We want a folding mini camera quadcopter with a three-axis stabilised camera and two strap-on lamps for the front arms. It's for people who film on walks and keep going after sunset. Plan on 50,000 a year at about $95 factory cost. We have our own moulding, electronics and assembly lines, and the usual suppliers nearby: casting, machining, sheet metal, stamping, fasteners, springs, rubber, film, printing, composites and coating.

Weight matters most. The aircraft alone must stay under 250 g for the light class, and with both lamps under 320 g. It should fly 21 minutes with the lamps on, at 45 W average from a 7.7 V pack, which is what our pack test line is set up for. The body, arms aside, has to fit 165 x 65 mm, and open it may be 330 mm wide across the blade tips. Arms fold by hand. Design the structure for 1.7 N of thrust per rotor and a hard landing of 10 N on one leg. In hover the camera must see from straight down to 30 degrees above level, and stay level when the body banks 30 degrees. It should hold position outdoors and over an indoor floor, and notice a wall ahead.

The pack comes out without tools, charges in the aircraft by USB-C, and has to pass UN 38.3. Video goes on a microSD card. The lamps go on and off without tools, also work as hand lamps, charge by USB-C and last two hours. Dry weather only, up to 40 °C.

---

**What the brief comes to**

1. **Lift and energy.** I design for 290 g with lamps: 249 g of aircraft and 41 g for the pair. That is 2.84 N, or 0.71 N a rotor in hover. Flying 0.35 h at 45 W takes 15.8 Wh. Two 2,250 mAh cells in series give 7.7 × 2.25 = 17.3 Wh, so a flight uses 91 % of the pack. At 8 C they deliver 18 A against a 17 A peak.

2. **Landing.** The foot stands about 77 mm from the front hinge, so 10 N on it puts 0.77 N m into that hinge. This load sizes the hinge; thrust is milder.

**Rotors as large as the plan allows**

3. **119 mm across the tips.** Ideal hover power falls with diameter, so a 90 mm rotor would need a third more. One over 124 mm would meet its neighbour: front and rear hubs are about that far apart, so 119 mm leaves 5 mm between tip circles. Open, the aircraft is about 294 mm wide across the tips.

4. **Direct drive.** A bought 1303 outrunner at 3200 KV gives 9.55 / 3200 = 3 mN m per ampere: 6 mN m at the 2 A of hover, and 9 at the 3 A it can hold. Its 1.45 N of thrust makes 5.8 N for four, twice the weight. At 7 V it is still 5 N. All four motors are alike, to save cost.

**Getting four arms past each other**

5. **Front arms fold back, rear arms fold under.** The arms are 68 and 46.5 mm long and their hinges only 80.5 mm apart along the hull. Folded at one level they would overlap by 34 mm. So the front arms turn 95 degrees along the hull, and the rear ones turn 168 degrees underneath, first.

6. **Thrust must not fold an arm.** The front hinge is parallel to its rotor, so thrust has no lever about it; only the motor's 14.5 mN m acts. Thrust lifts a rear arm onto its open stop with 1.7 N × 40 mm = 68 N mm.

7. **A face cam holds the arms.** A spring of about 26 N presses an acetal ridge into grooves that rise 0.7 mm in 18 degrees: 26 × 0.7 / 0.314 = 58 N mm before friction, four times the front motor's torque. The grooves lie 6 degrees past the stops, so the ridge stays on a flank and presses the arm home, without rattle. Cam, spring and pin are the same in all four hinges.

8. **The pin is pulled, not bent.** The front knuckle's rim bears on its seat about 4.6 mm from the axis, so a landing pulls the pin with 770 / 4.6 = 170 N. With the spring's 26 N that is 65 MPa on the 3 mm² thread root, little against the 940 MPa yield of class 10.9 steel. The seats are die-cast aluminium, then drilled and tapped. Milling 200,000 a year at three minutes each would take 10,000 machine hours.

9. **Arms in PA6-GF30.** They are stiff, light channels, open below for the wires and closed by bonded covers. The front legs hold the antennas.

**A narrow body**

10. **Stack, don't spread.** The pack is 33.2 mm wide and the main board 33 mm; side by side they make 66 mm before any wall. End to end they take 77 + 79 mm, with no room for a camera. So the main board lies in the belly, the pack above it, the motor board and positioning board on top.

11. **Three shells.** Arms and gimbal are fitted to a middle frame while it is open on both sides; with two half shells the hinges would have to be caught at the seam. A wall across the frame ties the front hinges together. The shells are PC-ABS, 1.2 mm thick. Magnesium at that wall would weigh over half as much again and cost more.

12. **The pack leaves at the tail.** It slides onto blade contacts, a tongue in its tray latches it, and a door covers it. Its case is flame-retardant PC-ABS, welded shut, with 1.5 mm left over the two cells for swelling. Pouch cells can swell by 8 to 10 % with age, and 10 % of their 13.2 mm is 1.32 mm. With 0.8 mm they would be 0.5 mm short, and a cell squeezed in a welded case may burst and burn. The added 0.7 mm makes case and hull deeper toward the belly and costs about 0.3 g. Under the pack board's film 1.45 mm is free, which leaves 0.13 mm for glue and tolerance. The cell maker must confirm the swollen thickness, or the case gets deeper.

13. **Heat goes down.** The image processor makes 2 W. It passes through 0.2 mm of gel, the shield can and a 0.4 mm pad, which together drop about 3 K over 12 × 12 mm, into a die-cast sink. Four of its fins stand in the belly vents.

**A steady picture**

14. **Gimbal.** Three direct-drive motors give 1 mN m each. A 10 g load with its centre 2 mm off axis asks 0.2. Ranges are 20 degrees each way in yaw, 35 in roll, and 110 down to 35 up in pitch, with stops just beyond.

15. **Soft mounts.** Four hollow silicone balls of 0.15 N/mm carry the gimbal, which should swing near 35 Hz, far below the rotors' turning rate of over 170 Hz. The same damper carries the positioning board.

16. **Sensing.** A satellite receiver serves outdoors, a downward flow and height sensor indoors, and an infrared range finder looks ahead.

**Lamps that leave the aircraft**

17. **Own cells.** A lamp fed by the aircraft would need a connector and be dead in the hand. Each has 300 mAh, its own USB-C charger and a 0.1 A LED: 3 h. A split silicone band wraps the arm, and its ends make a key that slides into the lamp's shoe.

**Wires across moving joints**

18. Three phase wires run inside each arm, and a coaxial lead in the front ones. Front wires pass beside the pin; the rear ones have a loop behind a guard wall for their 168 degrees. Gimbal leads hang in free loops for yaw and roll.

**Making it**

- At a 40 s cycle, 50,000 mouldings take about 560 hours, and 200,000 about 2,200, so one cavity per plastic piece is enough. Walls get draft. Long edges where cavity and core shut on each other lean 3 degrees or more.
- Hinge pins and blade screws: cold-headed and hardened. Springs: coiled.
- Vent meshes and shield can: stamped. Panes, side covers and pack insulator: die-cut film.
- Dampers, lamp bands and lamp buttons: pressed silicone.
- Bought: motors, cells, camera module, sensors, antennas, connectors, MR85 bearing, small screws.

**Putting it together**

1. Build each arm: motor, wires, covers, then spring, cam, seat and pin.
2. Lay button, light guide, bay liner, main board with its sink, and tray into the bottom shell.
3. Screw the arms to the frame and hang the gimbal in it.
4. Set the frame on the bottom shell, screw it from below, and press the plugs in through the deck's windows.
5. Fit motor board, carrier and positioning board; solder the phase wires.
6. Lay in the door, plug in the range finder, close the top shell from below, slide in the pack.
7. Screw on the blades by hand of rotation; strap on the lamps.

For service, four screws from below free the top shell, and one screw changes a blade.

**Check against the brief**

- Under 250 g alone: 249.3 g estimated, with 0.7 g in hand; to be weighed. Cells 1 % too heavy use that up, so the motor board should go from 1 to 0.8 mm, which saves about 0.4 g.
- Under 320 g with lamps: met on the estimate, 290 g.
- 21 minutes at 45 W and 7.7 V: not shown; on rated energy, with only 9 % in reserve for ageing, losses and landing; to be flown. The cells must first prove 15.8 Wh at 6 A, or give way to denser ones.
- Body 165 × 65 mm: met, 146.5 × 56 mm with the door's hood.
- 330 mm open: met, about 294 mm.
- Folding by hand: met, with 85 N mm at the cam's crest, or 2 N at a rear motor before friction, but bands and lamps must come off before the front arms fold.
- 1.7 N thrust and 10 N landing: the hinge pin holds; the arms and the frame's plastic hinge pads are to be tested, above all where the wires leave through a notch near the front hinge.
- Camera view: met. The rotors lean 9.5 degrees forward, so in hover the nose is up by that much and the camera turns from 100 degrees down to 44 up. Bank: 35 degrees.
- Holding position, noticing a wall: to be tested.
- Tool-free pack, USB-C, microSD: met.
- UN 38.3: to be tested.
- Lamps: met, 3 h by capacity at 0.1 A, separate, USB-C.
- Dry use to 40 °C: to be tested. The motor board has no heat sink, so its drivers' heat must be worked out first, and the open vents allow no rain.
- 50,000 a year: met in plastic moulding, with 2,200 hours for the busiest mould; assembly time is still to be worked out.
- $95: not costed; the bought parts must be priced before moulds are ordered. Single-cavity moulds, cast seats and the shared motors, hinge parts and dampers serve it.
- Weak spot: a blade passes about 3 mm above a lamp band, and 2 mm when it droops in its play. This stays open: how far a blade flexes in a hard landing must be calculated, and the band's 1.7 mm loop lowered if they can touch.

design.py (build123d, millimetres) builds the pieces and their assembly, and ends with product, the parts list, where each made piece names the folder of its shop programs. Its other words: bodies: what moves as one, the first standing still; joins: how the copies of a body hold; joints: a tree, each at 0 in the pose drawn; after: joints that move first; holds_by: the pair that keeps a setting, or hand, or load; loose: taken away before the rest moves; lifted: off the floor for this move; stops: copies that meet at the end of a range; followers: pushed along until they touch; springs: their two ends; cables: drawn only; order: each copy with the way it comes from, and how far; show: about six seconds of the product at work; comes_out: pulls right out; in_place: wound, tied or threaded where it sits; limbs: a latch, tab or flap that bends as part of its piece; yearly: how many are made in a year; spec: the ratings, loads, sizes and flows of such a product; turn: leaves its place by turning; drives: what moves each axis; tools: tool points with their payload; balances: it walks, flies, swims or balances. Part 1 of 3:

FILE: design.py
"""Foldable mini camera quadcopter with a three-axis gimbal and two strap-on lamps.

The airframe is drawn in hull coordinates: x to its left side, y from nose to tail, z up, the belly level.
STANCE sets it down on its two legs and its tail feet.
"""

import functools
import math

from build123d import *


# ---- Hull
WALL = 1.2
DRAFT, SHUT_OFF = 1.0, 3.0  # degrees: of walls, and of edges along which cavity and core shut on each other
COVE = 0.5  # radius between walls of 1 mm; the outside has one wall more
SEAM_GAP = 0.15
GLUE, INLAY = 0.14, 0.12  # play on the diameter of a bonded seat, and all round a piece that is laid into a recess
PILOT_PLAY, BEARING_PLAY = 0.06, 0.03  # on the diameter of a seat that centres a motor, and of a bearing's seats
NOSE, TAIL, BELLY = -35, 106, 16.6
CHEEK_SEAM, HIP_SEAM, SEAM_STEP = 34.5, 40.3, 12  # lower seam: its height ahead of and behind the front arms, and where it steps
TOP_SEAM = [(-27, 45.6), (-23, 46.6), (-19.5, 49.3), (-18, 50.5), (10, 50.5), (30, 49.6), (55, 48.5), (80, 47.6)]  # y, z
TAIL_SEAM = TOP_SEAM[-1][1]
# Half sections from keel to crown: y, then the (x, z) corners of the polygon that the skin rounds off. Behind y = 60
HULL_ROWS = [
    (NOSE, (2, 46), (4, 46), (6, 46), (7.5, 46), (8.7, 46.2), (9.7, 46.9), (10.7, 48), (11.7, 49.5), (11.8, 51.3), (10.4, 53.4), (8.7, 55), (6, 55), (2.5, 55)),
    (-34.2, (2, 45.2), (4.5, 45.2), (7, 45.2), (9, 45.2), (10.5, 45.3), (11.7, 45.6), (12.7, 46.3), (13.3, 47.8), (13.2, 51), (11.8, 53.7), (9.7, 55.8), (6.5, 55.9), (2.6, 56)),
    (-30, (2.5, 42.5), (6, 42.5), (9, 42.6), (11.5, 42.9), (13.6, 43.4), (15.4, 44.1), (16.8, 45), (17.3, 46), (17.2, 50), (15.9, 54.2), (13.7, 57.3), (8.5, 58), (3, 58.3)),
    (-25, (3, 39.3), (7, 39.3), (10.5, 39.6), (13.3, 40.6), (15.8, 41.9), (18, 43.3), (19.8, 44.7), (20.6, 45.8), (20.7, 49.8), (19.7, 54.8), (17.9, 59.1), (11, 60), (4, 60.5)),
    (-18, (3.5, 34.2), (7.5, 34.2), (11, 35), (13.5, 37.2), (15.5, 39.6), (17.7, 42.2), (20.7, 45), (22.5, 48.4), (22.5, 52.4), (21.5, 56.4), (19.9, 60.2), (12.5, 61.4), (4.5, 62)),
    (-10, (4, 27.8), (8.5, 27.8), (12, 28.8), (13.7, 31.5), (15.2, 35.5), (16.8, 39.5), (20.6, 43), (23.2, 48), (23.2, 53), (22, 57), (20.2, 60.6), (13, 62.2), (4.5, 63)),
    (-5, (4, 23.6), (9.5, 23.6), (13.8, 24.3), (15.4, 27), (16.8, 30.5), (18, 35), (21.4, 41.5), (23.4, 47), (23.4, 53.5), (22.1, 57), (20.2, 60.7), (13, 62.4), (4.5, 63.3)),
    (-1, (4, 20.2), (10.5, 20.2), (15.8, 20.6), (17.6, 24), (20.8, 27.5), (23, 34), (23.8, 40.5), (23.5, 45.5), (23.4, 53.5), (22.1, 57), (20.1, 60.6), (13, 62.5), (4.5, 63.5)),
    (3, (4.5, 18.3), (11.5, 18.3), (18.2, 18.7), (19.8, 23.6), (27, 26.8), (28, 34), (27.8, 40.6), (23.7, 44.5), (23.3, 53.5), (21.9, 56.9), (19.8, 60.5), (12.8, 62.5), (4.5, 63.5)),
    (9, (5, 17.6), (12.5, 17.6), (18.6, 17.9), (20, 23.8), (26.8, 27.2), (27.8, 34.5), (27.6, 41.4), (23.5, 45), (23.1, 53.3), (21.5, 56.6), (19.2, 60.2), (12.3, 62.3), (4.3, 63.3)),
    (15, (5, 16.9), (13, 16.9), (18.7, 17.2), (19.6, 24), (22.6, 28.4), (23.2, 35), (23.2, 42), (21.9, 46.8), (21.7, 52.6), (20, 56.2), (17.5, 59.6), (11.2, 61.8), (4, 62.9)),
    (22, (5, BELLY), (13, BELLY), (18.8, 16.8), (19.3, 24), (19.7, 29), (19.9, 35), (20.1, 42), (20.3, 48), (20.3, 52), (18.4, 55.8), (15.2, 59), (9.8, 61.2), (3.6, 62.2)),
    (38, (5, BELLY), (13, BELLY), (18.8, 16.8), (19.3, 24), (19.5, 29), (19.7, 35), (19.9, 42), (20.1, 47.3), (20.1, 51.3), (17.8, 54.7), (14, 57.4), (9, 59.4), (3.5, 60.3)),
    (58, (5, BELLY), (13, BELLY), (18.8, 16.8), (19.3, 24), (19.5, 29), (19.7, 35), (19.9, 42), (20.1, 46.6), (20.1, 50.2), (17.5, 52.8), (13.5, 55), (8.8, 56.6), (3.5, 57.4)),
    (76, (5, BELLY), (13, BELLY), (18.8, 16.8), (19.3, 24), (19.5, 29), (19.7, 35), (19.9, 42), (20.1, 46), (20.1, 49.3), (17.6, 51.2), (13.5, 52.6), (8.8, 54), (3.5, 54.8)),
    (83, (5, BELLY), (13, BELLY), (18.8, 16.8), (19.3, 24), (19.5, 29), (19.8, 35), (20.8, 41.5), (21.9, 46), (21.9, 49.2), (19.2, 51), (14.3, 52.2), (9, 53.3), (3.5, 54)),
    (89, (5, BELLY), (13, BELLY), (18.8, 16.8), (19.3, 24), (19.7, 29), (21.7, 34.5), (23.4, 41), (24.6, 46), (24.6, 49.2), (22, 51), (15.5, 52), (9.5, 52.9), (3.5, 53.5)),
    (96, (5, BELLY), (13, BELLY), (18.8, 16.8), (19.3, 24), (20, 28.5), (24.6, 33.5), (26.3, 41), (27.2, 46), (27.2, 49.4), (25, 51.8), (16.5, 52.3), (10, 52.7), (3.5, 53.1)),
    (101, (5, 16.7), (13, 16.7), (18.7, 16.9), (19.3, 24), (20, 28.5), (24.8, 33.5), (26.2, 41), (26.7, 46), (26.7, 49.4), (24.8, 51.8), (16.5, 52.2), (10, 52.5), (3.5, 52.8)),
    (TAIL, (5, 17.3), (13, 17.3), (18, 17.5), (18.8, 24), (19.2, 28.5), (20.6, 34), (21.2, 41), (21.5, 46), (21.5, 49.2), (20, 51.2), (15, 51.5), (9.5, 51.7), (3.5, 51.9)),
]
HULL_SECTIONS = 56
BAY = [(7.7, 38), (7.7, 42), (11.7, 44.2), (16, 43.9), (17.5, 42), (17.9, CHEEK_SEAM), (17.2, 24), (16, 21.2), (13, 20.1), (6, 19.8)]  # half of the gimbal bay's mouth: x, z; its sides lean 3 degrees
LIP_END, BAY_BACK = -26, 3.5
CHIN = [(16, -6), (16, -2), (8, 1.2)]  # half of the mouth's lower edge in plan: behind the yaw arm, which sinks on the dampers
WINDOW = [(10.9, 0), (10, 1.9), (7.8, 3.7)]  # a quarter of the nose window
WINDOW_Z, WINDOW_DEPTH, WINDOW_BEVEL, PANE_T = 50.5, 1.5, 0.5, 0.5
APERTURE = (8.8, 2.5)  # behind the bezel, half width and half height: passes the range finder and, beside it, the bezel's gate vestige
VENT = [(12.6, 54.5), (13.6, 55.9), (18.5, 57.7), (18.8, 53.1), (15, 52.8)]  # x, z
MESH_T, MESH_HOLE, MESH_PITCH = 0.2, 0.35, 0.7
VENT_FLOOR = Plane(origin=(16.5, -26.4, 55.1), x_dir=(0.69, 0.64, 0), z_dir=(0.64, -0.69, 0.34))
FIN_ROWS = [(58, -19.5, 10.5, 5), (60.4, -20, 8.6, 3.4), (62, -20.8, 5.6, 1.3), (63.2, -21.4, 3.2, 0.65), (63.9, -21.7, 1, 0.45)]  # z, y, half length, half width
FOOT_ROWS = [(20.5, 12.6, 27.5, 6, 19), (17, 13.8, 27, 4.9, 14), (13.5, 14.8, 26.2, 3.9, 9), (10.3, 15.4, 25.7, 2.9, 5.2), (9.3, 15.5, 25.7, 2, 3.4)]  # z, x, y, half width, half length
TAIL_FOOT = (13, 99, 16.1)
NOSE_SCREW, NOSE_SCREW_SEAT = (20, -8.7), 48.6
HIP_SCREW, HIP_SCREW_SEAT, HIP_SHELF = (22.2, 99.5), 39.6, 46.2
KEEL_SCREW, KEEL_JOINT = (5.5, 20), 27
CROSS_WALL = (6.3, 8.1, 45.8, 56)  # ties the front hinges together: y0, y1, z0, z1
DECK = (16, 83.5, 41.7, 42.9)  # y0, y1, z0, z1
PILOT, CLEAR, BOSS, HEAD_ROOM = 1.4, 1.9, 3.6, 3.5  # for 1.7 mm thread-forming screws
BELLY_VENTS, BELLY_VENT = [47.4 + 6.4 * k for k in range(4)], (12, 2.1)  # y; half length and half width
SEAM_TABS = [(21.75, -2, 50.5), (18.7, 35, 49.4), (18.7, 65, 48.1)]  # outer face, y, seam
TAIL_BLOCK = 102
BATTERY_MOUTH, SILL = 17, 24.5

# ---- Arms and hinges
ROTOR_PITCH = 9.5  # the rotors lean forward against the hull
FRONT_HINGE, FRONT_CANT, FRONT_SWEEP, FRONT_REACH, FRONT_FOLD = (21.5, 8.5, 36.1), 5, 14.7, 68, 95  # folded, the arm lies along the hull
CAM_LEAD = 6  # degrees by which a detent groove lies past its stop: the ridge stays on the flank, and presses the arm home
REAR_HINGE, REAR_CANT, REAR_SKEW, REAR_FOLD = (23.2, 89, HIP_SEAM), 10, 24, 180 - 2 * CAM_LEAD
REAR_SPLAY, REAR_REACH, REAR_RISE = 60, 46.5, 6.8
BEAM_W, BEAM_H, CHANNEL_W, ARM_WALL = 7.4, 10.6, 4.2, 1.1
CHANNEL_COVE = 0.7  # under a front arm's roof
COVER_GAP = 0.6  # at the root end of a channel's cover: room for the gate's vestige
PAD_D, PAD_TOP, PAD_UNDER, MOTOR_FLOOR, MOTOR_WELL = 16, 3, -2.2, 0.4, 13.8
LEG_TURN, LEG_LENGTH, LEG_FOOT = -19, 27, 2.6
LEG_TOP, LEG_END = (7.3, 12.1, 4.6), (7.8, 11.7, 4.25)  # inner face, outer face, half width
LEG_FILLET = 2.6  # under the motor pad
LEG_CHANNEL, LEG_BULGE = (10.45, 2.9), (5.5, -15.5)  # floor and half width; face and lower end
KNUCKLE_D, KNUCKLE_L, KNUCKLE_TOP, REAR_STAND_OFF = 9.4, 10, 4, 0.6
CAM_D, CAM_H, CAM_LIFT = 6.2, 1.3, 0.7
CAM_RAMP, CAM_TIP = 18, 14  # degrees of turn along a helical flank, and across the ridge's flat
CAM_KEYS, KEY_W, KEY_R = (45, 135, 225, 315), 1.1, 2.6  # the ribs that key a cam in its knuckle
CAM_FLAT = 2.6  # from the axis to two flats on its rim, which keep the gate's vestige off the bore
CAM_REST = CAM_LIFT * CAM_LEAD / CAM_RAMP
SEAT_H, SOCKET_FLOOR, PIN_D, PIN_HEAD, PIN_SEAT = 1.7, 8.2, 3.2, 9.2, 0.5  # depths from the knuckle's mouth
SPRING_D, SPRING_WIRE, SPRING_FREE, SPRING_COILS = 5, 0.8, 5.8, 2  # 26 N as fitted
SPRING_FITTED = SOCKET_FLOOR - SEAT_H - CAM_H - 0.1 - CAM_REST
LUG_ANGLE, LUG_H, TOOTH_H = 50, 2.4, 1.8  # stops: a lug on the front plate, a tooth on the rear knuckle
FACE_GAP, HINGE_PLAY = 0.08, 0.08  # a knuckle's end play, and its play on spigot and pin; greased
SPIGOT_R = CAM_D / 2 + 0.11 - HINGE_PLAY / 2
PLATE_T, PLATE_EAR, PLATE_HEEL, PLATE_PAD = 2, (-4.4, 4.6), -7.4, 1.7
PLATE_PEGS, PEG = [(-5.9, 0), (0.9, 2.5), (0.9, -2.5)], (1.7, 0.7, 14)  # they clock the plate in the frame: diameter, height, taper
WIRE_WAY = 5.7  # from the rear hinge's axis to the sleeve for the phase wires
EAR_TOP, BLOCK_BACK, EAR_SCREW = 45, -4.2, (20.9, 95.4)

# ---- Rotors
MOTOR_D, MOTOR_H, MOTOR_BOLTS, MOTOR_SHAFT, BELL_WEB = 15, 7.6, 4, 1.5, 2
MOTOR_TOOTH, GIMBAL_TOOTH = 1.2, 0.8  # width of the stators' teeth
BLADE_SWING = 105
BLADE_PIVOT, BLADE_BOSS_D, BLADE_BOSS_H, BLADE_SEAT, BLADE_PIN = 4.2, 5.3, 3.8, 2.8, 2.5
BLADE_PLAY = 0.1  # on its screw, across and along
# From the pivot: x, leading edge y and z, trailing edge y and z, thickness
BLADE_ROWS = [(1.9, 1.5, 2.3, -1.5, 1.8, 2.2), (4.5, 2.6, 3.2, -3.4, 1.2, 1.5), (8.5, 4, 4.4, -6.8, 0.5, 1.2), (13, 4.9, 5, -8.2, 0.2, 1.1), (22, 4.8, 5.2, -7.6, 1.3, 1), (34, 4, 5.1, -6.1, 2.6, 0.9), (45, 3.1, 4.9, -4.8, 3.5, 0.85), (51.5, 2, 4.7, -4.2, 3.8, 0.85), (55.3, -0.8, 4.4, -4, 4, 0.85)]
ROTOR_POSE = {"front left": 65, "front right": -70, "rear left": -12, "rear right": 30}  # degrees from the arm

# ---- Gimbal
GIMBAL_CENTRE, CAMERA_PITCH = (0, -14.4, 26.5), 11
YAW_Y, YAW_DRUM, YAW_FLOOR, DRUM_D = -6.5, (39.05, 43), 40.2, 13
GIMBAL_MOTOR_D, GIMBAL_ROTOR_D, GIMBAL_MOTOR_H = 10.4, 9.8, 4.2
STATOR_HOLES, ROTOR_HOLES, ROTOR_FLAT = [(3.6, 0), (-3.6, 0)], [(2.4, 0), (-2.4, 0)], (4.3, 0.85)  # M1.2; the flat's distance and length
GIMBAL_CLEAR, GIMBAL_HEAD, RIBBON_SLOT = 1.3, (2, 0.35), (1.6, 0.7)  # a slot, in halves, passes a ribbon's plug edgewise
YAW_RANGE, ROLL_RANGE, PITCH_RANGE, OVERRUN = 20, 35, (-110, 35), 2.5  # each stop lies so far past its range
CAMERA_D, CAMERA_HALF, SNOUT, LENS_OFFSET = 13.2, 8.8, 8.9, 1.7
CAMERA_TONGUE = [(-1, 4.55), (3.5, 4.55), (1.5, 6), (0, 6), (0, 5.45), (-1, 5.45)]  # y, z: rooted in the back shell's wall up to the seam
GLASS = (12.6, 7.4, 0.5, 2)  # width, height, thickness, corner radius
RING_D, YOKE_IN, YOKE_OUT, YOKE_BAR, CAP_T = 12.6, 9.1, 12.1, (7.6, 10), 0.9
ROLL_FACE, PITCH_FACE = 8.7, 7.5  # from the gimbal's centre to the faces of these rotors
CAP_SCREWS = [(5.6, 3.2), (5.6, -3.2)]  # y, z
SIDE_COVER, FILM = [(-5.9, -5.9, 5.8), (1.5, -5.9, 3), (7, -4.45, 0.5), (7, 4.45, 0.5), (1.5, 5.9, 3), (-5.9, 5.9, 5.8)], 0.2  # y, z, radius
YAW_ARM_BACK = GIMBAL_CENTRE[1] + ROLL_FACE + GIMBAL_MOTOR_H + 1
TRUNNION = (5, 8, 2)  # ball bearing MR85: bore, outside, width
GUARD_POST = (10.6, 3.4, 22.8)
LINER, LINER_Z = [(15.9, -3.1), (13.1, 0.5), (13.1, 13.2)], (20.3, 43)  # half of the bay liner's inside in plan; its underside and top
LINER_EDGE = [(-3.2, 28), (BAY_BACK, LINER_Z[0] + 1.05)]  # its sloping lower edge: y, z
LINER_STEP = [(BAY_BACK, LINER_Z[1] - 1), (BAY_BACK + 2, LINER_Z[1] + 0.5)]  # its wings are lower, under the floating gimbal base: y, z
BASE_Z, DAMPER_GAP, DAMPER_NECK, SHEET = 43.6, 3.4, 2.6, 1
DAMPER_BALL, DAMPER_WALL = 6.4, 0.52  # 0.15 N/mm hung and 0.26 pressed: the gimbal swings at 35 Hz and the positioning board at 60, under the rotors' 170
DAMPERS = [(side * 11, y) for y in (-22.5, 0) for side in (1, -1)]
SHELF_Z = BASE_Z + SHEET + DAMPER_GAP

# ---- Boards and battery
MAIN_BOARD, MAIN_Z = (16.5, 25, 104.4), 21.8  # half width, y0, y1; the face with the parts, which looks down
MAIN_SCREWS = [(side * x, y) for x, y in ((6, 27.6), (13.5, 86)) for side in (1, -1)]
SINK, SINK_SCREWS, CHIP_AT, CHIP = (16, 39, 75), [(12, 43), (-12, 43), (0, 71)], (0, 55), (12, 1)
SINK_PLATE, SINK_FINS = (18.95, 20), [BELLY_VENTS[0] + 3.2 * k for k in range(7)]
BUTTON_AT, CHARGE_LIGHTS, DOWN_SENSOR_Y = (-5, 35), [(0.3 + 2.2 * k, 35) for k in range(4)], 80
DOWN_EYES, SWITCH_H = [(-6, 4.6), (0, 3.4), (6, 4.6)], 1.5
TRAY_Z, TRAY_SEAT = (23.65, 24.6), 23.7
USB_X, CARD_X = 9, -6.5
ESC_BOARD, ESC_Z, ESC_SCREWS = (15, 50, 87.7), 45.3, [(0, 53), (11.5, 81.3), (-11.5, 81.3)]
PHASE_X, PHASE_PITCH, PHASE_ROWS = 13.4, 2, (55.5, 73.5)  # the motor wires' pads: middle ones, front and rear
FLAT_CABLE, PLUG_Y, BLADES_X = (12.4, 64.5), 87.7, range(-5, 6, 2)
# The main board's sockets are on its upper face, under the windows of tray and deck
GIMBAL_SOCKETS, CAMERA_SOCKET, SENSOR_SOCKET, COAX_SOCKET, SUPPLY_SOCKET = [(x, 32.6) for x in (0, -4.8, 4.8)], (-4.2, 39), (4.2, 39), (3.2, 45.2), (7.2, FLAT_CABLE[1])
DECK_WINDOWS = [(8.3, 25, 48), (9, 57, 77)]  # half width, y0, y1
RANGE_SOCKET, GPS_SOCKET, PATCH_FEED = (-3.6, 21.4), (3, 21.4), 3
CELL_TABS, CELL_TAB_Y = (-10, 0, 10), 100.2
LAMP_LED_PADS, LAMP_CELL_PADS = (6, 15), (6.8, 47.5)
CARRIER, CARRIER_SCREWS = (14, 13.2, 48.5), [(10.5, 32), (-10.5, 32)]
GPS_Y, GPS_HALF = 32, 13.5
GPS_MOUNTS = [(side * 10.5, GPS_Y + way * 10.5) for way in (1, -1) for side in (1, -1)]
GPS_Z = ESC_Z + SHEET + DAMPER_GAP
BATTERY, BATTERY_Z, BATTERY_WALL, HUMP = (16.6, 26, 103.2), (24.65, 40.4, 41.4), 1, (89, 45.8)
CELL = (30.4, 72, 6.6)  # two leave 11 % of their thickness free to swell
CAN, CAN_T = (16, 1.4), 0.2  # shield can: side, height
PACK_BOARD, PACK_Z, THIN_BOARD = (14.5, 89.3, 101.8), 40.5, 0.8
LATCH, LATCH_BARB, LATCH_SWING = (9, 91, 104.25), 0.75, 4.3  # half width, root and tip of the tray's tongue
LATCH_TAB, TAB_NOTCH = (4, TAIL + 4), 22.35  # half width and end of its press tab; the floor of the tab's notch in the sill
GRIP = (34.5, TAIL + 3.6)  # lower edge and end of the fin that the pack is drawn out by
WIRE_GUARD = (80, 97, 36.5)  # walls between the pack and the rear motors' wires: y0, y1, top
DOOR_AXIS, DOOR_BARREL, DOOR_PIN, DOOR_SWING, CATCH_SWING = (104, TAIL_SEAM), 1.5, 2.4, 100, 4.2
DOOR_HEAD = TAIL_SEAM + 2.5  # top of the opening, which is the open door's stop
DOOR_CATCH, CATCH_ROOT, CATCH_T = (TAIL - 1.75, SILL - 0.5), 7.6, 1.1  # y and z of a barb's tip; x of its strip's root, and the strip's height
DOOR_HOOD = (6.6, 42.4, LATCH_TAB[1] + 1.5)  # over the pack's grip and the latch's tab: half width, top, back
DOOR_LEAF, LEAF_PRESS, LEAF_SWING = (-2.5, 3.5, 1.8, 2.8), 0.15, 4.5  # holds the door open: root, tip, and its faces from the axis

# ---- Lamps
LAMP_AT, LAMP_TILT, LAMP_LENGTH, LAMP_WALL, LAMP_SEAM = (34, -10, 12.9), 5, 58, 1.3, -4.4
LAMP_SECTION = [(0, -8.7), (5, -8.5), (9.3, -7.6), (11.3, LAMP_SEAM), (10, 6), (7.9, 8.4)]  # half: x, z
LAMP_SLOTS = [23 + 5 * k for k in range(6)]
LAMP_CAP_T, LAMP_CAP_RIM, REFLECTOR_D, REFLECTOR_L = 2.6, 1.9, 13.2, 8
REFLECTOR_FLAT = 7.4  # from the axis down to a flat on its flange, which keeps the gate's vestige off the cap
LAMP_BOARD, LAMP_BOARD_Z, LAMP_BUTTON_Y = (8.5, 12, 56.6), -4.1, 18
SHOE, SHOE_TOP, SHOE_SLOT = (7, 5, 22, 44), 11.6, 4.4  # half width, front, end of the block, end of the rails
SHOE_PINS = [(5.7, 10), (-5.7, 10)]
BAND_AT, BAND_W, BAND_T, BAND_LOOP, BAND_GRIP = 14, 7.4, 1.4, 1.7, 0.2
KEY_ENDS = (-10.5, 4.5)  # of the band's key in the shoe, which steers the lamp

STANCE = Pos(0, 0, -0.6) * Rot(-8.8, 0, 0)


# ---- Places
def leaning(origin, cant, pitch, heading):
    """A place whose Z leans outward by cant and forward by pitch, and whose X has that heading in plan."""
    c, p, h = (math.radians(a) for a in (cant, pitch, heading))
    z = Vector(math.sin(c), -math.sin(p) * math.cos(c), math.cos(p) * math.cos(c))
    x = Vector(math.cos(h), math.sin(h), 0)
    return Plane(origin, x - Vector(0, 0, x.dot(z) / z.Z), z).location


def opposite(place):
    """The same place on the right side, for a piece that is mirrored or symmetric about its own XZ plane."""
    plane = Plane(place)
    return Plane(*(Vector(-v.X, v.Y, v.Z) for v in (plane.origin, plane.x_dir, plane.z_dir))).location


def sides(place):
    return [place, opposite(place)]


def polar(radius, angle):
    return radius * math.cos(math.radians(angle)), radius * math.sin(math.radians(angle))


FRONT_ARM = leaning(FRONT_HINGE, FRONT_CANT, ROTOR_PITCH, -FRONT_SWEEP)
FRONT_PAD = Pos(FRONT_REACH, 0, 0)
LEG = FRONT_PAD * Rot(0, 0, LEG_TURN)
FRONT_SOCKET = Pos(0, 0, KNUCKLE_TOP) * Rot(0, 0, FRONT_SWEEP - FRONT_FOLD / 2) * Rot(180, 0, 0)
FRONT_PLATE = FRONT_ARM * Pos(0, 0, KNUCKLE_TOP + 0.1) * Rot(0, 0, FRONT_SWEEP)
REAR_ARM = leaning(REAR_HINGE, REAR_CANT, ROTOR_PITCH, -REAR_SKEW) * Pos(REAR_STAND_OFF, 0, 0)
REAR_BEAM = Pos(KNUCKLE_L / 2, 0, 0) * Rot(0, 0, REAR_SPLAY)
REAR_PAD = REAR_BEAM * Pos(REAR_REACH, 0, REAR_RISE)
REAR_SOCKET = Plane.YZ.location
MOTOR_HOLES = [polar(MOTOR_BOLTS, a) for a in (0, 120, 240)]
GIMBAL = Pos(GIMBAL_CENTRE)
CAMERA = GIMBAL * Rot(-CAMERA_PITCH, 0, 0)
LAMP = leaning(LAMP_AT, FRONT_CANT, LAMP_TILT, 0)
BAND = FRONT_ARM * Pos(BAND_AT, 0, 0)
BAND_KEY = (LAMP.inverse() * BAND * Pos(0, 0, -BEAM_H / 2)).position.Y
KEY_PLACE = BAND.inverse() * LAMP * Pos(0, BAND_KEY, 0)
REAR_BLOCK = REAR_ARM * REAR_SOCKET
FACING = Plane.XZ.location  # outlines in x, z; heights run forward
ACROSS = Plane.YZ.location  # outlines in y, z; heights run to the left side


# ---- Features
def cut(*tools):
    add(list(tools), mode=Mode.SUBTRACT)


def keep(tool):
    add(tool, mode=Mode.INTERSECT)


def both(*shapes):
    """The shapes and their mirror images on the right side."""
    return [*shapes, *(shape.mirror(Plane.YZ) for shape in shapes)]


def whole(half):
    """A closed outline from its half at +x."""
    return [*half, *((-x, z) for x, z in reversed(half) if x)]


def outline(points, z=0.0, inset=0.0, r=0.0):
    """A polygon at height z, moved inward by inset, with its corners rounded to r."""
    corners = [Vector(x, y) for x, y in points]
    turn = math.copysign(1, sum(a.cross(b).Z for a, b in zip(corners, corners[1:] + corners[:1])))
    moved = []
    for a, b, c in zip(corners[-1:] + corners[:-1], corners, corners[1:] + corners[:1]):
        n, m = (Vector(0, 0, turn).cross(way).normalized() for way in (b - a, c - b))
        moved.append(b + (n + m) * (inset / (1 + n.dot(m))))
    face = Face(Wire.make_polygon(moved))
    return (face.fillet_2d(r, face.vertices()) if r else face).outer_wire().translate((0, 0, z))


def prism(points, z0, z1, draft=0.0, r=0.0, at=Location(), inset=0.0):
    """An outline extruded from z0 to z1; it narrows on the way by its draft."""
    first = outline(points, z0, inset, r)
    if not draft:
        return at * Solid.extrude(Face(first), Vector(0, 0, z1 - z0))
    lean = abs(z1 - z0) * math.tan(math.radians(draft))
    lofted = Solid.make_loft([first, outline(points, z1, inset + lean, r and max(r - lean, 0.2))], ruled=True)
    return at * Solid(Shell([Face(face.outer_wire()) if face.is_planar else face for face in lofted.faces()]))


def oblong(x0, x1, y0, y1):
    return [(x0, y0), (x1, y0), (x1, y1), (x0, y1)]


def block(x0, x1, y0, y1, z0, z1, draft=0.0, r=0.0, at=Location()):
    return prism(oblong(x0, x1, y0, y1), z0, z1, draft, r, at)


def post(xy, d, z0, z1, draft=0.0, at=Location()):
    """A round boss or hole, d across at z0; it narrows toward z1 by its draft."""
    plane, h = Plane((*xy, z0), (1, 0, 0), (0, 0, z1 - z0)), abs(z1 - z0)
    return at * (Solid.make_cone(d / 2, d / 2 - h * math.tan(math.radians(draft)), h, plane) if draft else Solid.make_cylinder(d / 2, h, plane))


def coved(solid, z, r):
    """The solid with its level edges at that height rounded."""
    return solid.fillet(r, [edge for edge in solid.edges() if all(abs(corner.Z - z) < 0.001 for corner in edge.vertices())])


def turned(profile, at=Location(), start=0.0, angle=360.0):
    """An (r, z) profile revolved about Z."""
    return at * Rot(0, 0, start) * Solid.revolve(Face(Wire.make_polygon([(r, 0, z) for r, z in profile])), angle, Axis.Z)


def pilot(xy, z0, z1):
    """The cored hole for a thread-forming screw that enters at z0, with its lead-in."""
    way = math.copysign(1, z1 - z0)
    return turned([(0, z0 - way * 0.1), (PILOT / 2 + 0.35, z0 - way * 0.1), (PILOT / 2, z0 + way * 0.3), (PILOT / 2 - 0.011 * abs(z1 - z0), z1), (0, z1)], Pos(*xy))


def seat(d, z0, z1, at=Location()):
    """A round seat from its mouth at z0 to its shoulder at z1, with a lead-in."""
    way = math.copysign(1, z1 - z0)
    return turned([(0, z0 - way * 0.1), (d / 2 + 0.3, z0 - way * 0.1), (d / 2, z0 + way * 0.3), (d / 2, z1), (0, z1)], at)


def loop(points):
    """The smooth closed curve, in two halves, that rounds off a polygon and touches the middle of each side."""
    n = len(points) // 2
    start, middle = ((Vector(points[k - 1]) + Vector(points[k])) / 2 for k in (0, n))
    return Wire([Edge.make_bspline(poles, [0, 0, *range(n + 1), n, n], 2) for poles in ([start, *points[:n], middle], [middle, *points[n:], start])])


def faired(rows, count):
    """Rows at even steps, on curves that pass through the given ones and never overshoot them."""
    steps = [math.hypot(b[0] - a[0], max(abs(v - u) for u, v in zip(a[1:], b[1:]))) ** 0.8 for a, b in zip(rows, rows[1:])]
    rates = [[(v - u) / h for u, v in zip(a, b)] for a, b, h in zip(rows, rows[1:], steps)]
    slopes = [rates[0], *([2 * p * q / (p + q) if p * q > 0 else 0 for p, q in zip(a, b)] for a, b in zip(rates, rates[1:])), rates[-1]]
    out = []
    for i in range(count):
        s, k = i * sum(steps) / (count - 1), 0
        while k < len(steps) - 1 and s > steps[k]:
            s, k = s - steps[k], k + 1
        t, h = s / steps[k], steps[k]
        out.append([(1 + 2 * t) * (1 - t) ** 2 * a + t * (1 - t) ** 2 * h * p + t * t * (3 - 2 * t) * b + t * t * (t - 1) * h * q for a, b, p, q in zip(rows[k], rows[k + 1], slopes[k], slopes[k + 1])])
    return out


# ---- Hull
@functools.cache
def hull(depth=0.0):
    """The hull's outer body, or the body that lies so deep under its skin."""
    rows = faired([[y, *(v for corner in corners for v in corner)] for y, *corners in HULL_ROWS], HULL_SECTIONS)
    if depth:
        between = lambda a, b, y: [u + (v - u) * (y - a[0]) / (b[0] - a[0]) for u, v in zip(a, b)]
        at = lambda y: next(between(a, b, y) for a, b in zip(rows, rows[1:]) if b[0] >= y)
        rows = [at(NOSE + depth), *(row for row in rows if NOSE + depth + 0.6 < row[0] < TAIL - depth - 0.6), at(TAIL - depth)]
    rings = [[Vector(x, row[0], z) for x, z in whole(list(zip(row[1::2], row[2::2])))] for row in rows]
    sections = []
    for k, ring in enumerate(rings):
        before, after, moved = rings[max(k - 1, 0)], rings[min(k + 1, len(rings) - 1)], []
        for i, point in enumerate(ring):
            n, m = (Vector(-way.Z, 0, way.X).normalized() for way in (point - ring[i - 1], ring[(i + 1) % len(ring)] - point))
            along = after[i] - before[i]
            slope = min(abs(along.dot((n + m).normalized()) / along.Y), 1.2)
            moved.append(point + (n + m) * (depth * math.hypot(1, slope) / (1 + n.dot(m))))
        sections.append(loop(moved))
    return Solid.make_loft(sections)


def above_top_seam(lift=0.0):
    with BuildPart() as region:
        with BuildSketch(Plane.YZ):
            with BuildLine():
                seam = [(y, z + lift) for y, z in TOP_SEAM]
                Spline(seam[:4], tangents=((1, 0), (1, 0.9)))
                Polyline(*seam[3:], (TAIL + 40, seam[-1][1]), (TAIL + 40, 100), (NOSE - 40, 100), (NOSE - 40, seam[0][1]), seam[0])
            make_face()
        extrude(amount=70, both=True)
    return region.part


def below_low_seam(lift=0.0):
    return prism([(NOSE - 40, -20), (TAIL + 40, -20), (TAIL + 40, HIP_SEAM + lift), (SEAM_STEP + 1, HIP_SEAM + lift), (SEAM_STEP, CHEEK_SEAM + lift), (NOSE - 40, CHEEK_SEAM + lift)], -70, 70, at=ACROSS)


def mound(rows, depth=0.0):
    """A fin or foot lofted through level ovals (z, x, y, half width, half length)."""
    ovals = [(z, x, y, w - depth, l - depth * 1.5) for z, x, y, w, l in faired(rows, 9)]
    return Solid.make_loft([loop([(x + a * w, y + b * l, z) for a, b in whole([(0.5, -1), (1, -0.45), (1, 0.45), (0.5, 1)])]) for z, x, y, w, l in ovals])


def bay():
    return [prism(whole(BAY), -BAY_BACK, -NOSE + 1, at=FACING), block(-9, 9, LIP_END, -12, 30, 43.5)]


def window_outline():
    return whole([*((x, -z) for x, z in reversed(WINDOW[1:])), *WINDOW])


WINDOW_PLACE = Pos(0, NOSE + WINDOW_DEPTH, WINDOW_Z) * FACING


def vent_recess(inset=0.0, below=0.0):
    """The recess of the left vent, from the front down to its sloping floor."""
    return prism(VENT, 21, 40, -3, 0.6 * (not inset), FACING, inset) & block(-20, 20, -20, 20, -below, 20, at=VENT_FLOOR.location)


def window_aperture(grow=0.0, depth=1.5):
    wide, high = (half + grow for half in APERTURE)
    return block(-wide, wide, -high, high, -depth, 1, r=1, at=WINDOW_PLACE)


def front_notch(z0, z1, draft=0.6, grow=0.1):
    """The opening in which a front arm's root swings; it narrows from z0 to z1."""
    x, y, _ = FRONT_HINGE
    plan = prism([(x - 5.9, y - 3), (x - 2.5, y - 5.7), (x + 4, y - 5.5), (x + 12, y - 7.5), (x + 12, y + 17), (x - 3, y + 17), (x - 5.9, y + 14)], z0, z1, draft, inset=-grow)
    return plan & block(-40, 40, -40, 40, -KNUCKLE_L - 0.5, PLATE_T - 0.1, at=FRONT_PLATE)


def lower_notch():
    """The bottom shell's share of that opening."""
    return front_notch(42, 25, SHUT_OFF, 0.35)


def behind_tail():
    """The tail's face leans from the top seam, for the moulds, and steps in under the sill, so that a USB plug goes home."""
    return prism([(TAIL - 0.56, TAIL_SEAM - 33), (TAIL - 0.46, SILL - 0.9), (TAIL - 0.27, SILL - 0.5), (TAIL - 0.02, TAIL_SEAM), (TAIL - 0.2, TAIL_SEAM + 10), (TAIL + 5, TAIL_SEAM + 10), (TAIL + 5, TAIL_SEAM - 33)], -40, 40, at=ACROSS)


def door_opening(z0, z1, draft=-0.55):
    return block(-BATTERY_MOUTH, BATTERY_MOUTH, TAIL_BLOCK - 1, TAIL + 1, z0, z1, draft)


def hip_arch():
    """What a rear hinge and its wires take from the middle frame."""
    return [post((0, 0), KNUCKLE_D, -3.5, 2, at=REAR_BLOCK), block(-WIRE_WAY - 1.2, WIRE_WAY + 1.2, -3, 1.1, -3.5, 2, at=REAR_BLOCK)]


def hip_cradle():
    """What they take from the bottom shell."""
    return post((0, 0), 2 * WIRE_WAY + 2.3, -3.8, 2, at=REAR_BLOCK)


def tab_notch():
    return block(-LATCH_TAB[0] - 0.3, LATCH_TAB[0] + 0.3, TAIL - 2, TAIL + 1, TAB_NOTCH, SILL + 1, -1)


def plate_recess(grow=0.0):
    return post((0, 0), KNUCKLE_D + 0.1 + 2 * grow, PLATE_T + grow, PLATE_T - 0.3, -14, FRONT_PLATE)


def ear_shelf(z0, z1, draft=0.0):
    """The shelf of the frame that a rear hinge block's ear is screwed to."""
    (x, y), (u, v) = HIP_SCREW, EAR_SCREW
    return prism([(u - 2.1, v - 2), (x + 2.7, v - 2), (x + 2.7, y - 2.9), (x + 2, y - 2.9), (x + 2, TAIL_BLOCK + 0.5), (x - 2, TAIL_BLOCK + 0.5), (u - 2.1, v + 2)], z0, z1, draft)


def trunnion_seat():
    return post(DOOR_AXIS, DOOR_PIN + 0.2, BATTERY_MOUTH - 1, BATTERY_MOUTH + 2.4, at=ACROSS)


def ear_underside():
    """All that lies under the ear of the left rear hinge block, which tapers for its die."""
    return prism([(-2, -20), (16, -20), (16, 1.1), (-2, 1.1)], BLOCK_BACK + 4, BLOCK_BACK - 8, -1.5, at=REAR_BLOCK, inset=0.1)


def make_top_shell():
    x, y = NOSE_SCREW
    seam = TOP_SEAM[3][1] + SEAM_GAP / 2
    thickened = [
        block(-14, 14, NOSE - 2, NOSE + 2.5, 44, 60, -DRAFT),
        *both(
            block(-12, 12, -7, 9, -1, 10, at=VENT_FLOOR.location),
            prism([(10.2, -33), (14.3, -30.5), (16.8, -28), (18.3, -25.8), (24, -25.8), (24, -38), (10.2, -38)], 45, 55, -DRAFT),
            block(x - BOSS / 2, 27, y - BOSS / 2, y + BOSS / 2, seam - 1, 66, -DRAFT, 1.7),
            block(BATTERY_MOUTH + 0.2, 30, HIP_SCREW[1] - 2.6, TAIL + 2, 46, 56, -DRAFT),
            *(block(face - 1, 27, at - 0.5, at + 0.5, z - 1, 66, -0.5) for face, at, z in SEAM_TABS),
        ),
    ]
    anvil = DOOR_AXIS[0] - DOOR_LEAF[3] + LEAF_PRESS
    with BuildPart() as shell:
        add(hull() & above_top_seam(SEAM_GAP / 2))
        add(mound([(z, 0, at, w, l) for z, at, l, w in FIN_ROWS]))
        cut(hull(WALL).cut(*thickened))
        add(both(post(HIP_SCREW, BOSS, HIP_SHELF, TAIL_SEAM + 1, -DRAFT), post(NOSE_SCREW, BOSS - 0.3, seam - SEAM_GAP, seam + 1), *(block(face - 0.95, face, at - 0.45, at + 0.45, z + 0.6, z - 1.3) for face, at, z in SEAM_TABS)))
        cut(prism(window_outline(), 0, 3, -2, 1.2, WINDOW_PLACE), *both(vent_recess()))
        cut(prism(window_outline(), WINDOW_DEPTH - WINDOW_BEVEL - 0.05, WINDOW_DEPTH + 0.2, -45, 1.2, WINDOW_PLACE))
        cut(window_aperture(), *both(vent_recess(0.75, 1.3)))
        cut(behind_tail())
        cut(door_opening(DOOR_HEAD, 40))
        add(block(DOOR_LEAF[1] - 1.2, DOOR_LEAF[1] + 2.5, anvil - 1, anvil, TAIL_SEAM - 1.2, TAIL_SEAM + 4, -0.5))  # the open door's leaf bears on this rib
        cut(*both(trunnion_seat(), pilot(NOSE_SCREW, seam - SEAM_GAP, seam + 4.7), pilot(HIP_SCREW, HIP_SHELF, HIP_SHELF + 4.1)))
    return shell.part


def neck_fill():
    """What keeps the wall above a front hinge clear of the mould's core."""
    return prism([(21.5, -5), (32, -5), (32, 27), (18.55, 27), (18.55, 21.5), (19.9, 14.5), (21.5, 7)], 33, 52, DRAFT)


def under_pad(grow=0.0):
    """The room under a front hinge's pad."""
    return prism(oblong(10, 40, 0.3, 30), 33, 50, SHUT_OFF, inset=-grow)


def door_jambs(half, grow=0.0):
    """The frame's jambs beside the battery door, whose inner faces lean."""
    return prism(oblong(-half, half, TAIL_BLOCK, TAIL + 2), TAIL_SEAM + 1, 38, -SHUT_OFF, inset=-grow)


def make_middle_frame():
    y0, y1, z0, z1 = DECK
    above_plate = block(-20, 20, -20, 30, PLATE_T, 30, at=FRONT_PLATE)
    pad = block(14.2, 32, 0.8, 14.4, 38, 50, r=1) & block(-20, 20, -20, 20, PLATE_T, PLATE_T + PLATE_PAD, at=FRONT_PLATE)
    (x, front), (_, rear) = DAMPERS[0], DAMPERS[2]
    ahead, behind, low, high = CROSS_WALL
    filled = [
        block(-12, 12, NOSE - 1, -29.5, 50, 30, -DRAFT),
        block(-30, 30, y0, y1, z0, z1),
        door_jambs(BATTERY_MOUTH + 1.5),
        *both(
            block(6.5, 8.2, -31, LIP_END + 0.5, 30, 42.4),
            post(NOSE_SCREW, 5.5, 52, 36, -DRAFT),
            block(NOSE_SCREW[0], 27, NOSE_SCREW[1] - 2.6, NOSE_SCREW[1] + 2.6, 52, 36, -DRAFT),
            neck_fill() - (under_pad() - above_plate),
            pad,
            block(18.6, 30, 26, y1, 38, z0 + 0.1),
            block(16.2, 27, front - 0.6, front + 0.6, 52, 40, -0.5),
            prism([(19.1, 70), (18.7, 76), (18.7, y1), (19.6, y1 + 0.7), (21.7, 89), (24.7, 96.8), (30, 96.8), (30, 70)], 38, 49, DRAFT),  # over the rear hinge
            block(BATTERY_MOUTH - 1, 30, TAIL_BLOCK, TAIL + 2, 50, 38, -DRAFT),
            block(HIP_SCREW[0] - 2, 30, TAIL_BLOCK - 0.25, TAIL, 38, HIP_SHELF),
        ),
    ]
    with BuildPart() as frame:
        add(hull() - above_top_seam(-SEAM_GAP / 2) - below_low_seam(SEAM_GAP / 2))
        cut(hull(WALL).cut(*filled))
        cut(*bay(), *both(front_notch(33, 50), plate_recess()), behind_tail())
        # The wall between the front hinges, its feet on their pads, and the pads' rims
        add(block(-23, 23, ahead, behind, low, high + 1, 0.5) & prism(whole([(22.3, low - 1), (22.3, 50.2), (21.5, 50.2), (18.5, high)]), 0, -20, at=FACING))
        add(both(block(14.4, 22.2, ahead, behind, low, 40, -0.5) & above_plate, block(14.3, 15.3, 1.8, 13.4, 47.6, 40, -0.5) & above_plate))
        # Shelves for the gimbal's dampers
        add(both(prism([(13, SHELF_Z), (14.3, SHELF_Z), (16.6, 44.6), (18.2, 44.6), (18.2, SHELF_Z + SHEET), (13, SHELF_Z + SHEET)], -front - 0.55, -front + 0.55, at=FACING)))
        add(both(prism([(rear + 2.1, SHELF_Z), (rear + 2.8, SHELF_Z), (ahead, low), (ahead + 0.5, low), (ahead + 0.5, 52), (rear + 2.1, SHELF_Z + SHEET)], x - 0.7, x + 0.7, at=ACROSS)))
        add([post(at, 5.6, SHELF_Z, SHELF_Z + SHEET) for at in DAMPERS])
        # Bosses
        add([post(at, BOSS, ESC_Z, z1 - 0.5, -DRAFT) for at in ESC_SCREWS + CARRIER_SCREWS])
        add(both(post(KEEL_SCREW, 4.1, z1 - 0.5, KEEL_JOINT, 0.6), ear_shelf(EAR_TOP, HIP_SHELF)))
        cut(*both(post(KEEL_SCREW, 2.1, z1 + 1, KEEL_JOINT + 6.2, 0.7), pilot(KEEL_SCREW, KEEL_JOINT, KEEL_JOINT + 5.2), post(NOSE_SCREW, HEAD_ROOM - 0.1, NOSE_SCREW_SEAT, 34, -0.6)))
        cut(
            *(post(at, DAMPER_NECK, SHELF_Z - 0.1, 52) for at in DAMPERS),
            *(pilot(at, ESC_Z, z0 - 0.5) for at in ESC_SCREWS + CARRIER_SCREWS),
            *both(post(NOSE_SCREW, CLEAR, 45, 55), post(HIP_SCREW, CLEAR, 40, 50), post(EAR_SCREW, CLEAR - 0.1, 40, 50)),
            *both(*(post(at, PEG[0] + PILOT_PLAY, PLATE_T - 0.02, PLATE_T + PEG[1] + 0.1, PEG[2], FRONT_PLATE) for at in PLATE_PEGS)),
            *both(*(post(tuple((FRONT_PLATE * Pos(PLATE_EAR[0], way * PLATE_EAR[1], PLATE_T + PLATE_PAD / 2)).position)[:2], 2.1, 40, 47) for way in (1, -1))),
        )
        # The lip's slots and pockets
        cut(*both(block(1.85, 3.15, -33.9, -32.6, 40, 47), prism([(7.3, -33.4), (10.8, -33.2), (7.3, -30.4)], 41, 44.6)))
        # Windows in the deck, and the ways for the battery, the flat cable and the rear hinges
        cut(*(block(-half, half, *ends, z0 - 1, z1 + 1, r=2) for half, *ends in DECK_WINDOWS), block(16.7, 18.1, FLAT_CABLE[1] - 4, FLAT_CABLE[1] + 4, z0 - 2, z1 + 1), door_opening(50, 30))
        cut(*both(trunnion_seat(), *hip_arch()))
    return frame.part


def port_openings(grow=0.0, start=TAIL - 2):
    """USB-C receptacle, shell 8.94 x 3.26, and microSD card, 11 x 1."""
    return [block(x - w - grow, x + w + grow, z - h - grow, z + h + grow, -start, -TAIL - 3, -2, 0.4, FACING) for x, z, w, h in ((USB_X, MAIN_Z - 1.63, 4.65, 1.8), (CARD_X, MAIN_Z - 1, 5.9, 0.8))]

def make_bottom_shell():
    x, y = HIP_SCREW
    filled = [
        *(post(at, BOSS, MAIN_Z, 12, -DRAFT) for at in MAIN_SCREWS),
        block(-30, 30, TAIL - WALL - 0.1, TAIL + 3, HIP_SEAM + 1, 15, -0.6),
        *both(block(7.5, 8.5, 6, 13.5, LINER_Z[0], 15, -DRAFT)),  # ribs under the bay liner
        *both(post(KEEL_SCREW, 5.6, KEEL_JOINT + 0.7, 12, -DRAFT), block(x - 2.8, 31, y - 2.8, TAIL + 3, HIP_SEAM + 1, 24, -DRAFT, 2)),
    ]
    with BuildPart() as shell:
        add(hull() & below_low_seam(-SEAM_GAP / 2))
        add(both(mound(FOOT_ROWS), turned([(0, BELLY + 0.8), (2.2, BELLY + 0.8), (1.7, TAIL_FOOT[2] + 0.4), (1.2, TAIL_FOOT[2]), (0, TAIL_FOOT[2])], Pos(TAIL_FOOT[:2]))))
        cut(hull(WALL).cut(*filled))
        cut(*both(mound([(z + 0.8, *row) for z, *row in FOOT_ROWS[:4]], 1.5)))  # the feet are cored out
        add(both(post(HIP_SCREW, BOSS + 0.2, HIP_SEAM - 1, EAR_TOP, DRAFT) & ear_underside()))
        cut(*bay(), behind_tail(), *both(lower_notch(), hip_cradle(), post(HIP_SCREW, HEAD_ROOM - 0.1, HIP_SCREW_SEAT, 24, -0.6)))
        cut(prism(whole(CHIN), BELLY, LINER_Z[0] + 0.5, SHUT_OFF, 2))
        # Screw holes, vents, button, lights, sensor eyes and the tail's openings
        cut(
            *(pilot(at, MAIN_Z, BELLY + 1) for at in MAIN_SCREWS),
            *both(post(KEEL_SCREW, 4, KEEL_JOINT, 30, -2), post(KEEL_SCREW, CLEAR, 20, 30), post(KEEL_SCREW, HEAD_ROOM - 0.1, KEEL_JOINT - 1, 12, -0.6)),
            *both(post(HIP_SCREW, CLEAR, HIP_SCREW_SEAT - 0.2, 46, -0.6)),
            *(block(-BELLY_VENT[0], BELLY_VENT[0], at - BELLY_VENT[1], at + BELLY_VENT[1], BELLY - 0.2, BELLY + 2, -2, 1.8) for at in BELLY_VENTS),
            post(BUTTON_AT, 5.2, BELLY - 0.2, BELLY + 2, -2),
            *(block(-0.6, 0.6, -0.6, 0.6, BELLY - 0.2, BELLY + 2, -2, 0.4, Pos(at)) for at in CHARGE_LIGHTS),
            *(post((at, DOWN_SENSOR_Y), d + 0.3, BELLY - 0.2, BELLY + 2, -2) for at, d in DOWN_EYES),
            door_opening(SILL, 50),
            tab_notch(),
            *port_openings(),
        )
    return shell.part


def pane_outline():
    return [(0.5, -3.15), (7.55, -3.15), (9.5, -1.6), (10.3, 0), (9.5, 1.6), (7.55, 3.15), (0.5, 3.15)]


def make_window_bezel():
    with BuildPart() as bezel:
        add(prism(window_outline(), 0, WINDOW_DEPTH, r=1.2, inset=INLAY))
        cut(*both(prism(pane_outline(), 1, 2, r=0.6)))
        with BuildSketch():
            with GridLocations(7, 0, 2, 1):
                Circle(1.6)  # for emitter and receiver
        extrude(amount=2, mode=Mode.SUBTRACT)
    return bezel.part


def make_window_pane():
    with BuildPart() as pane:
        add(prism(pane_outline(), 0, PANE_T, r=0.6, inset=INLAY))
    return pane.part


def mesh_outline():
    """The vent's outline on its floor."""
    normal, origin = VENT_FLOOR.z_dir, VENT_FLOOR.origin
    on_floor = [Vector(x, origin.Y - ((x - origin.X) * normal.X + (z - origin.Z) * normal.Z) / normal.Y, z) for x, z in VENT]
    return [tuple(VENT_FLOOR.to_local_coords(point))[:2] for point in on_floor]


def mesh_holes():
    """The holes' centres by column and row."""
    field = Face(outline(mesh_outline(), inset=0.6))
    spots = {(i, j): ((i + j / 2) * MESH_PITCH, j * MESH_PITCH * math.sin(math.radians(60))) for i in range(-12, 13) for j in range(-6, 7)}
    return {index: spot for index, spot in spots.items() if field.is_inside(spot)}


def make_vent_mesh():
    holes = list(mesh_holes().values())
    with BuildPart() as mesh:
        add(prism(mesh_outline(), 0, MESH_T, r=0.7, inset=INLAY))
        with Locations(holes):
            Hole(MESH_HOLE / 2, depth=1)
    return mesh.part


def make_battery_door():
    y, z = DOOR_AXIS
    half, low = BATTERY_MOUTH - 0.2, SILL + 0.25
    wide, top, back = DOOR_HOOD
    root, tip, under, over = DOOR_LEAF
    with BuildPart() as door:
        add(block(-half, half, low, z, -TAIL, -TAIL + 1.1, r=0.5, at=FACING))
        add([post(DOOR_AXIS, 2 * DOOR_BARREL, -half, half, at=ACROSS), post(DOOR_AXIS, DOOR_PIN, -half - 2.3, half + 2.3, at=ACROSS), block(-half, half, y, TAIL - 0.5, z - DOOR_BARREL, z)])
        add(both(block(9, 10, 31, 38, -TAIL + 0.5, -BATTERY[2] - 0.3, at=FACING)))  # ribs that keep it from shutting on a battery that is not home
        add(block(-half + 0.2, half - 0.2, low, low + CATCH_T, -TAIL + 0.1, -TAIL - 0.6, at=FACING))
        # The hood, open below, is also what a finger lifts the door by
        add(block(-wide, wide, low, top, -TAIL + 0.1, -back, SHUT_OFF, 1.2, FACING))
        cut(block(1.1 - wide, wide - 1.1, low - 3, top - 1.1, -TAIL + 1.2, 1.1 - back, SHUT_OFF, 0.6, FACING))
        # Two catches, each at the tip of a strip that a slot sets free; their faces hold at 60 degrees
        add(both(prism([(TAIL - 0.5, low), (TAIL - 1.32, low), DOOR_CATCH, (TAIL - 2.7, low), (TAIL - 2.7, low + CATCH_T), (TAIL - 0.5, low + CATCH_T)], half - 3, half - 0.5, at=ACROSS)))
        cut(*both(block(CATCH_ROOT, half + 1, low + CATCH_T, low + CATCH_T + 1, 1.5 - TAIL, -TAIL - 1, r=0.45, at=FACING)))
        # A leaf over the barrel snaps past centre and lies flat on a rib of the top shell when the door is open
        add(block(root - 1.4, tip, y - 0.9, y + 0.4, z + 0.8, z + over))
        cut(block(root, tip + 1, y - 2, y + 2, z + under - 0.95, z + under))
    return door.part


# ---- Hinges
def cam_lobes(turn=0.0):
    """The two lobes that a cam's ridge and its seat's grooves share. Their flanks run to the axis, and so bear over their whole width."""
    steps = [(CAM_TIP / 2, SEAT_H - CAM_LIFT), (CAM_TIP / 2 + CAM_RAMP * (1 + 0.2 / CAM_LIFT), SEAT_H + 0.2)]
    section = lambda x: Wire.make_polygon([(x, y, z) for y, z in whole([(x * math.tan(math.radians(angle)), z) for angle, z in steps])])
    return [Rot(0, 0, turn + side) * Solid.make_loft([section(1.1), section(3.4)], ruled=True) for side in (0, 180)]


def cam_keys(z0, z1, draft=0.0, play=0.0):
    return [block(KEY_R - play, 4, -KEY_W / 2 - play, KEY_W / 2 + play, z0, z1, draft, at=Rot(0, 0, turn)) for turn in CAM_KEYS]


def hinge_socket(at):
    """The bore of a knuckle: round for the seat, four ribs for the cam, a floor for the spring, a recess for the pin's head."""
    bore = CAM_D + 0.2
    keyed = post((0, 0), bore, 0, SOCKET_FLOOR, 0.5).cut(*cam_keys(SEAT_H, SOCKET_FLOOR + 0.1, -0.5))
    mouth = turned([(0, -1), (bore / 2 + 0.3, -1), (bore / 2 + 0.3, 0), (bore / 2 + 0.04, 0.3), (bore / 2 + 0.01, SEAT_H + 0.05), (0, SEAT_H + 0.05)])
    return [at * mouth.fuse(keyed, post((0, 0), PIN_D + HINGE_PLAY, PIN_HEAD + 0.1, 7, -1), post((0, 0), HINGE_PIN[0] + 0.3, PIN_HEAD, KNUCKLE_L + 1, -2))]


def stop_track(at, start, fold):
    """The arc in a front knuckle's rim whose ends meet the lug."""
    return turned([(2, -1), (KNUCKLE_D / 2 + 0.2, -1), (KNUCKLE_D / 2 + 0.2, LUG_H + FACE_GAP), (2, LUG_H + FACE_GAP)], at, start - LUG_ANGLE / 2, fold + LUG_ANGLE)


def cam_seat(*grooves):
    """The spigot that a knuckle turns on, with its detent grooves."""
    r = SPIGOT_R
    return turned([(0, -0.5), (r, -0.5), (r, SEAT_H - 0.3), (r - 0.2, SEAT_H), (0, SEAT_H)], start=90).cut(*(lobe for turn in grooves for lobe in cam_lobes(turn)))


def pin_seat():
    """The seat of the pin's shoulder, and the relief for its neck."""
    return post((0, 0), PIN_D + 0.05, PIN_SEAT, 3, -3).fuse(post((0, 0), HINGE_PIN[4] + 0.05, PIN_SEAT - HINGE_PIN[5], 1, -3))


def front_plate_casting():
    (x, y), back, r = PLATE_EAR, -0.1 - PLATE_T, SPIGOT_R
    with BuildPart() as plate:
        add(block(PLATE_HEEL, x + 1.9, -y - 1.9, y + 1.9, back, -FACE_GAP, 2, 1.7))
        add(post((0, 0), KNUCKLE_D - 0.1, back, -FACE_GAP, 2))  # the knuckle's whole rim bears on it under a landing's moment
        add([post(at, PEG[0], back + 0.02, back - PEG[1], PEG[2]) for at in PLATE_PEGS])
        add(cam_seat(FRONT_FOLD / 2 + CAM_LEAD, -FRONT_FOLD / 2 - CAM_LEAD))
        add(turned([(2.9, -0.5), (4.5, -0.5), (4.45, LUG_H), (r + 0.13, LUG_H), (r + 0.09, SEAT_H - 0.4), (2.9, SEAT_H - 0.4)], start=180 - LUG_ANGLE / 2, angle=LUG_ANGLE))
        cut(pin_seat())
    return plate.part


def make_front_hinge_plate():
    x, y = PLATE_EAR
    with BuildPart() as plate:
        add(front_plate_casting())
        Hole(HINGE_PIN[4] / 2, depth=3)
        with Locations((x, y), (x, -y)):
            Hole(0.8, depth=3)
    return plate.part


def rear_block_casting():
    into_block = REAR_BLOCK.inverse()
    ear = prism([(0, BLOCK_BACK), (11.6, BLOCK_BACK), (11.3, -7.4), (10.2, -8.3), (8, -8.3), (4, -7.8), (2.2, -5.7), (0.2, -5.7)], 0, -8, at=FACING)
    with BuildPart() as hinge_block:
        with BuildSketch(Plane.XY.offset(BLOCK_BACK)):
            Circle(KNUCKLE_D / 2 - 0.06)
        extrude(amount=-FACE_GAP - BLOCK_BACK, taper=1.5)
        add(post((0.8, 0.8), 6.6, BLOCK_BACK, -5.7, 3))
        add((ear & into_block * block(0, 40, 80, 110, 30, EAR_TOP)) - into_block * ear_underside())
        add(cam_seat(CAM_LEAD))  # folded, the ridge lies on the same grooves' other flanks
        cut(turned([(SPIGOT_R + 0.05, 0), (6, 0), (6, -TOOTH_H - 0.15), (SPIGOT_R + 0.15, -TOOTH_H - 0.15)], start=180 - REAR_FOLD - LUG_ANGLE / 2, angle=REAR_FOLD + LUG_ANGLE))  # track of the knuckle's tooth
        cut(pin_seat())
    return hinge_block.part


def make_rear_hinge_block_left():
    with BuildPart() as hinge_block:
        add(rear_block_casting())
        Hole(HINGE_PIN[4] / 2, depth=7)
        cut(*(REAR_BLOCK.inverse() * post(at, d, 41, 48) for at, d in ((HIP_SCREW, CLEAR), (EAR_SCREW, 1.6))))
    return hinge_block.part


def make_rear_hinge_block_right():
    return mirror(make_rear_hinge_block_left(), Plane.XZ)


def make_hinge_cam():
    with BuildPart() as cam:
        with BuildSketch(Plane.XY.offset(SEAT_H - CAM_LIFT)):
            Circle(CAM_D / 2)
        extrude(amount=CAM_LIFT + 0.1 + CAM_H)
        cut(block(-4, 4, -4, 4, 0, SEAT_H + 0.1).cut(*cam_lobes()), post((0, 0), PIN_D + 0.15, 0, 5), *cam_keys(0, 5, play=0.08))
        cut(*(block(-4, 4, way * CAM_FLAT, way * CAM_D, 0, 5) for way in (1, -1)))
    return cam.part


def make_hinge_spring():  # the coil's envelope
    with BuildPart() as spring:
        with BuildSketch():
            Circle(SPRING_D / 2)
            Circle(SPRING_D / 2 - SPRING_WIRE, mode=Mode.SUBTRACT)
        extrude(amount=SPRING_FITTED)
    return spring.part


# Shoulder screws of class 10.9, fitted with thread locker: head diameter and height, shoulder diameter and length, thread, its pitch and length, hexagon socket
HINGE_PIN = (5.2, 1, PIN_D, PIN_HEAD - PIN_SEAT, 2.5, 0.45, 2.6, 2)
BLADE_SCREW = (3.5, 0.9, BLADE_PIN, BLADE_SEAT + BLADE_PLAY, 1.6, 0.35, 1.95, 1.27)
SOCKET_DEPTH = 0.9


def shoulder_profile(sizes, thread):
    head, high, shoulder, long, d, pitch, reach, _ = sizes
    neck = (d - 0.65 * pitch) / 2
    tip = [(neck, -long), (neck, -long - pitch + 0.1), (thread / 2, -long - pitch), (thread / 2, -long - reach + 0.2), (neck - 0.1, -long - reach)]
    return [(0, high), (head / 2 - 0.2, high), (head / 2, high - 0.2), (head / 2, 0), (shoulder / 2, 0), (shoulder / 2, -long), *tip, (0, -long - reach)]


def shoulder_screw(sizes):
    with BuildPart() as screw:
        with BuildSketch(Plane.XZ):
            Polygon(*shoulder_profile(sizes, sizes[4]), align=None)
        revolve(axis=Axis.Z)
        with BuildSketch(Plane.XY.offset(sizes[1])):
            RegularPolygon(sizes[7] / 2, 6, major_radius=False)
        extrude(amount=-SOCKET_DEPTH, mode=Mode.SUBTRACT)
    return screw.part


def make_hinge_pin():
    return shoulder_screw(HINGE_PIN)


def make_blade_screw():
    return shoulder_screw(BLADE_SCREW)
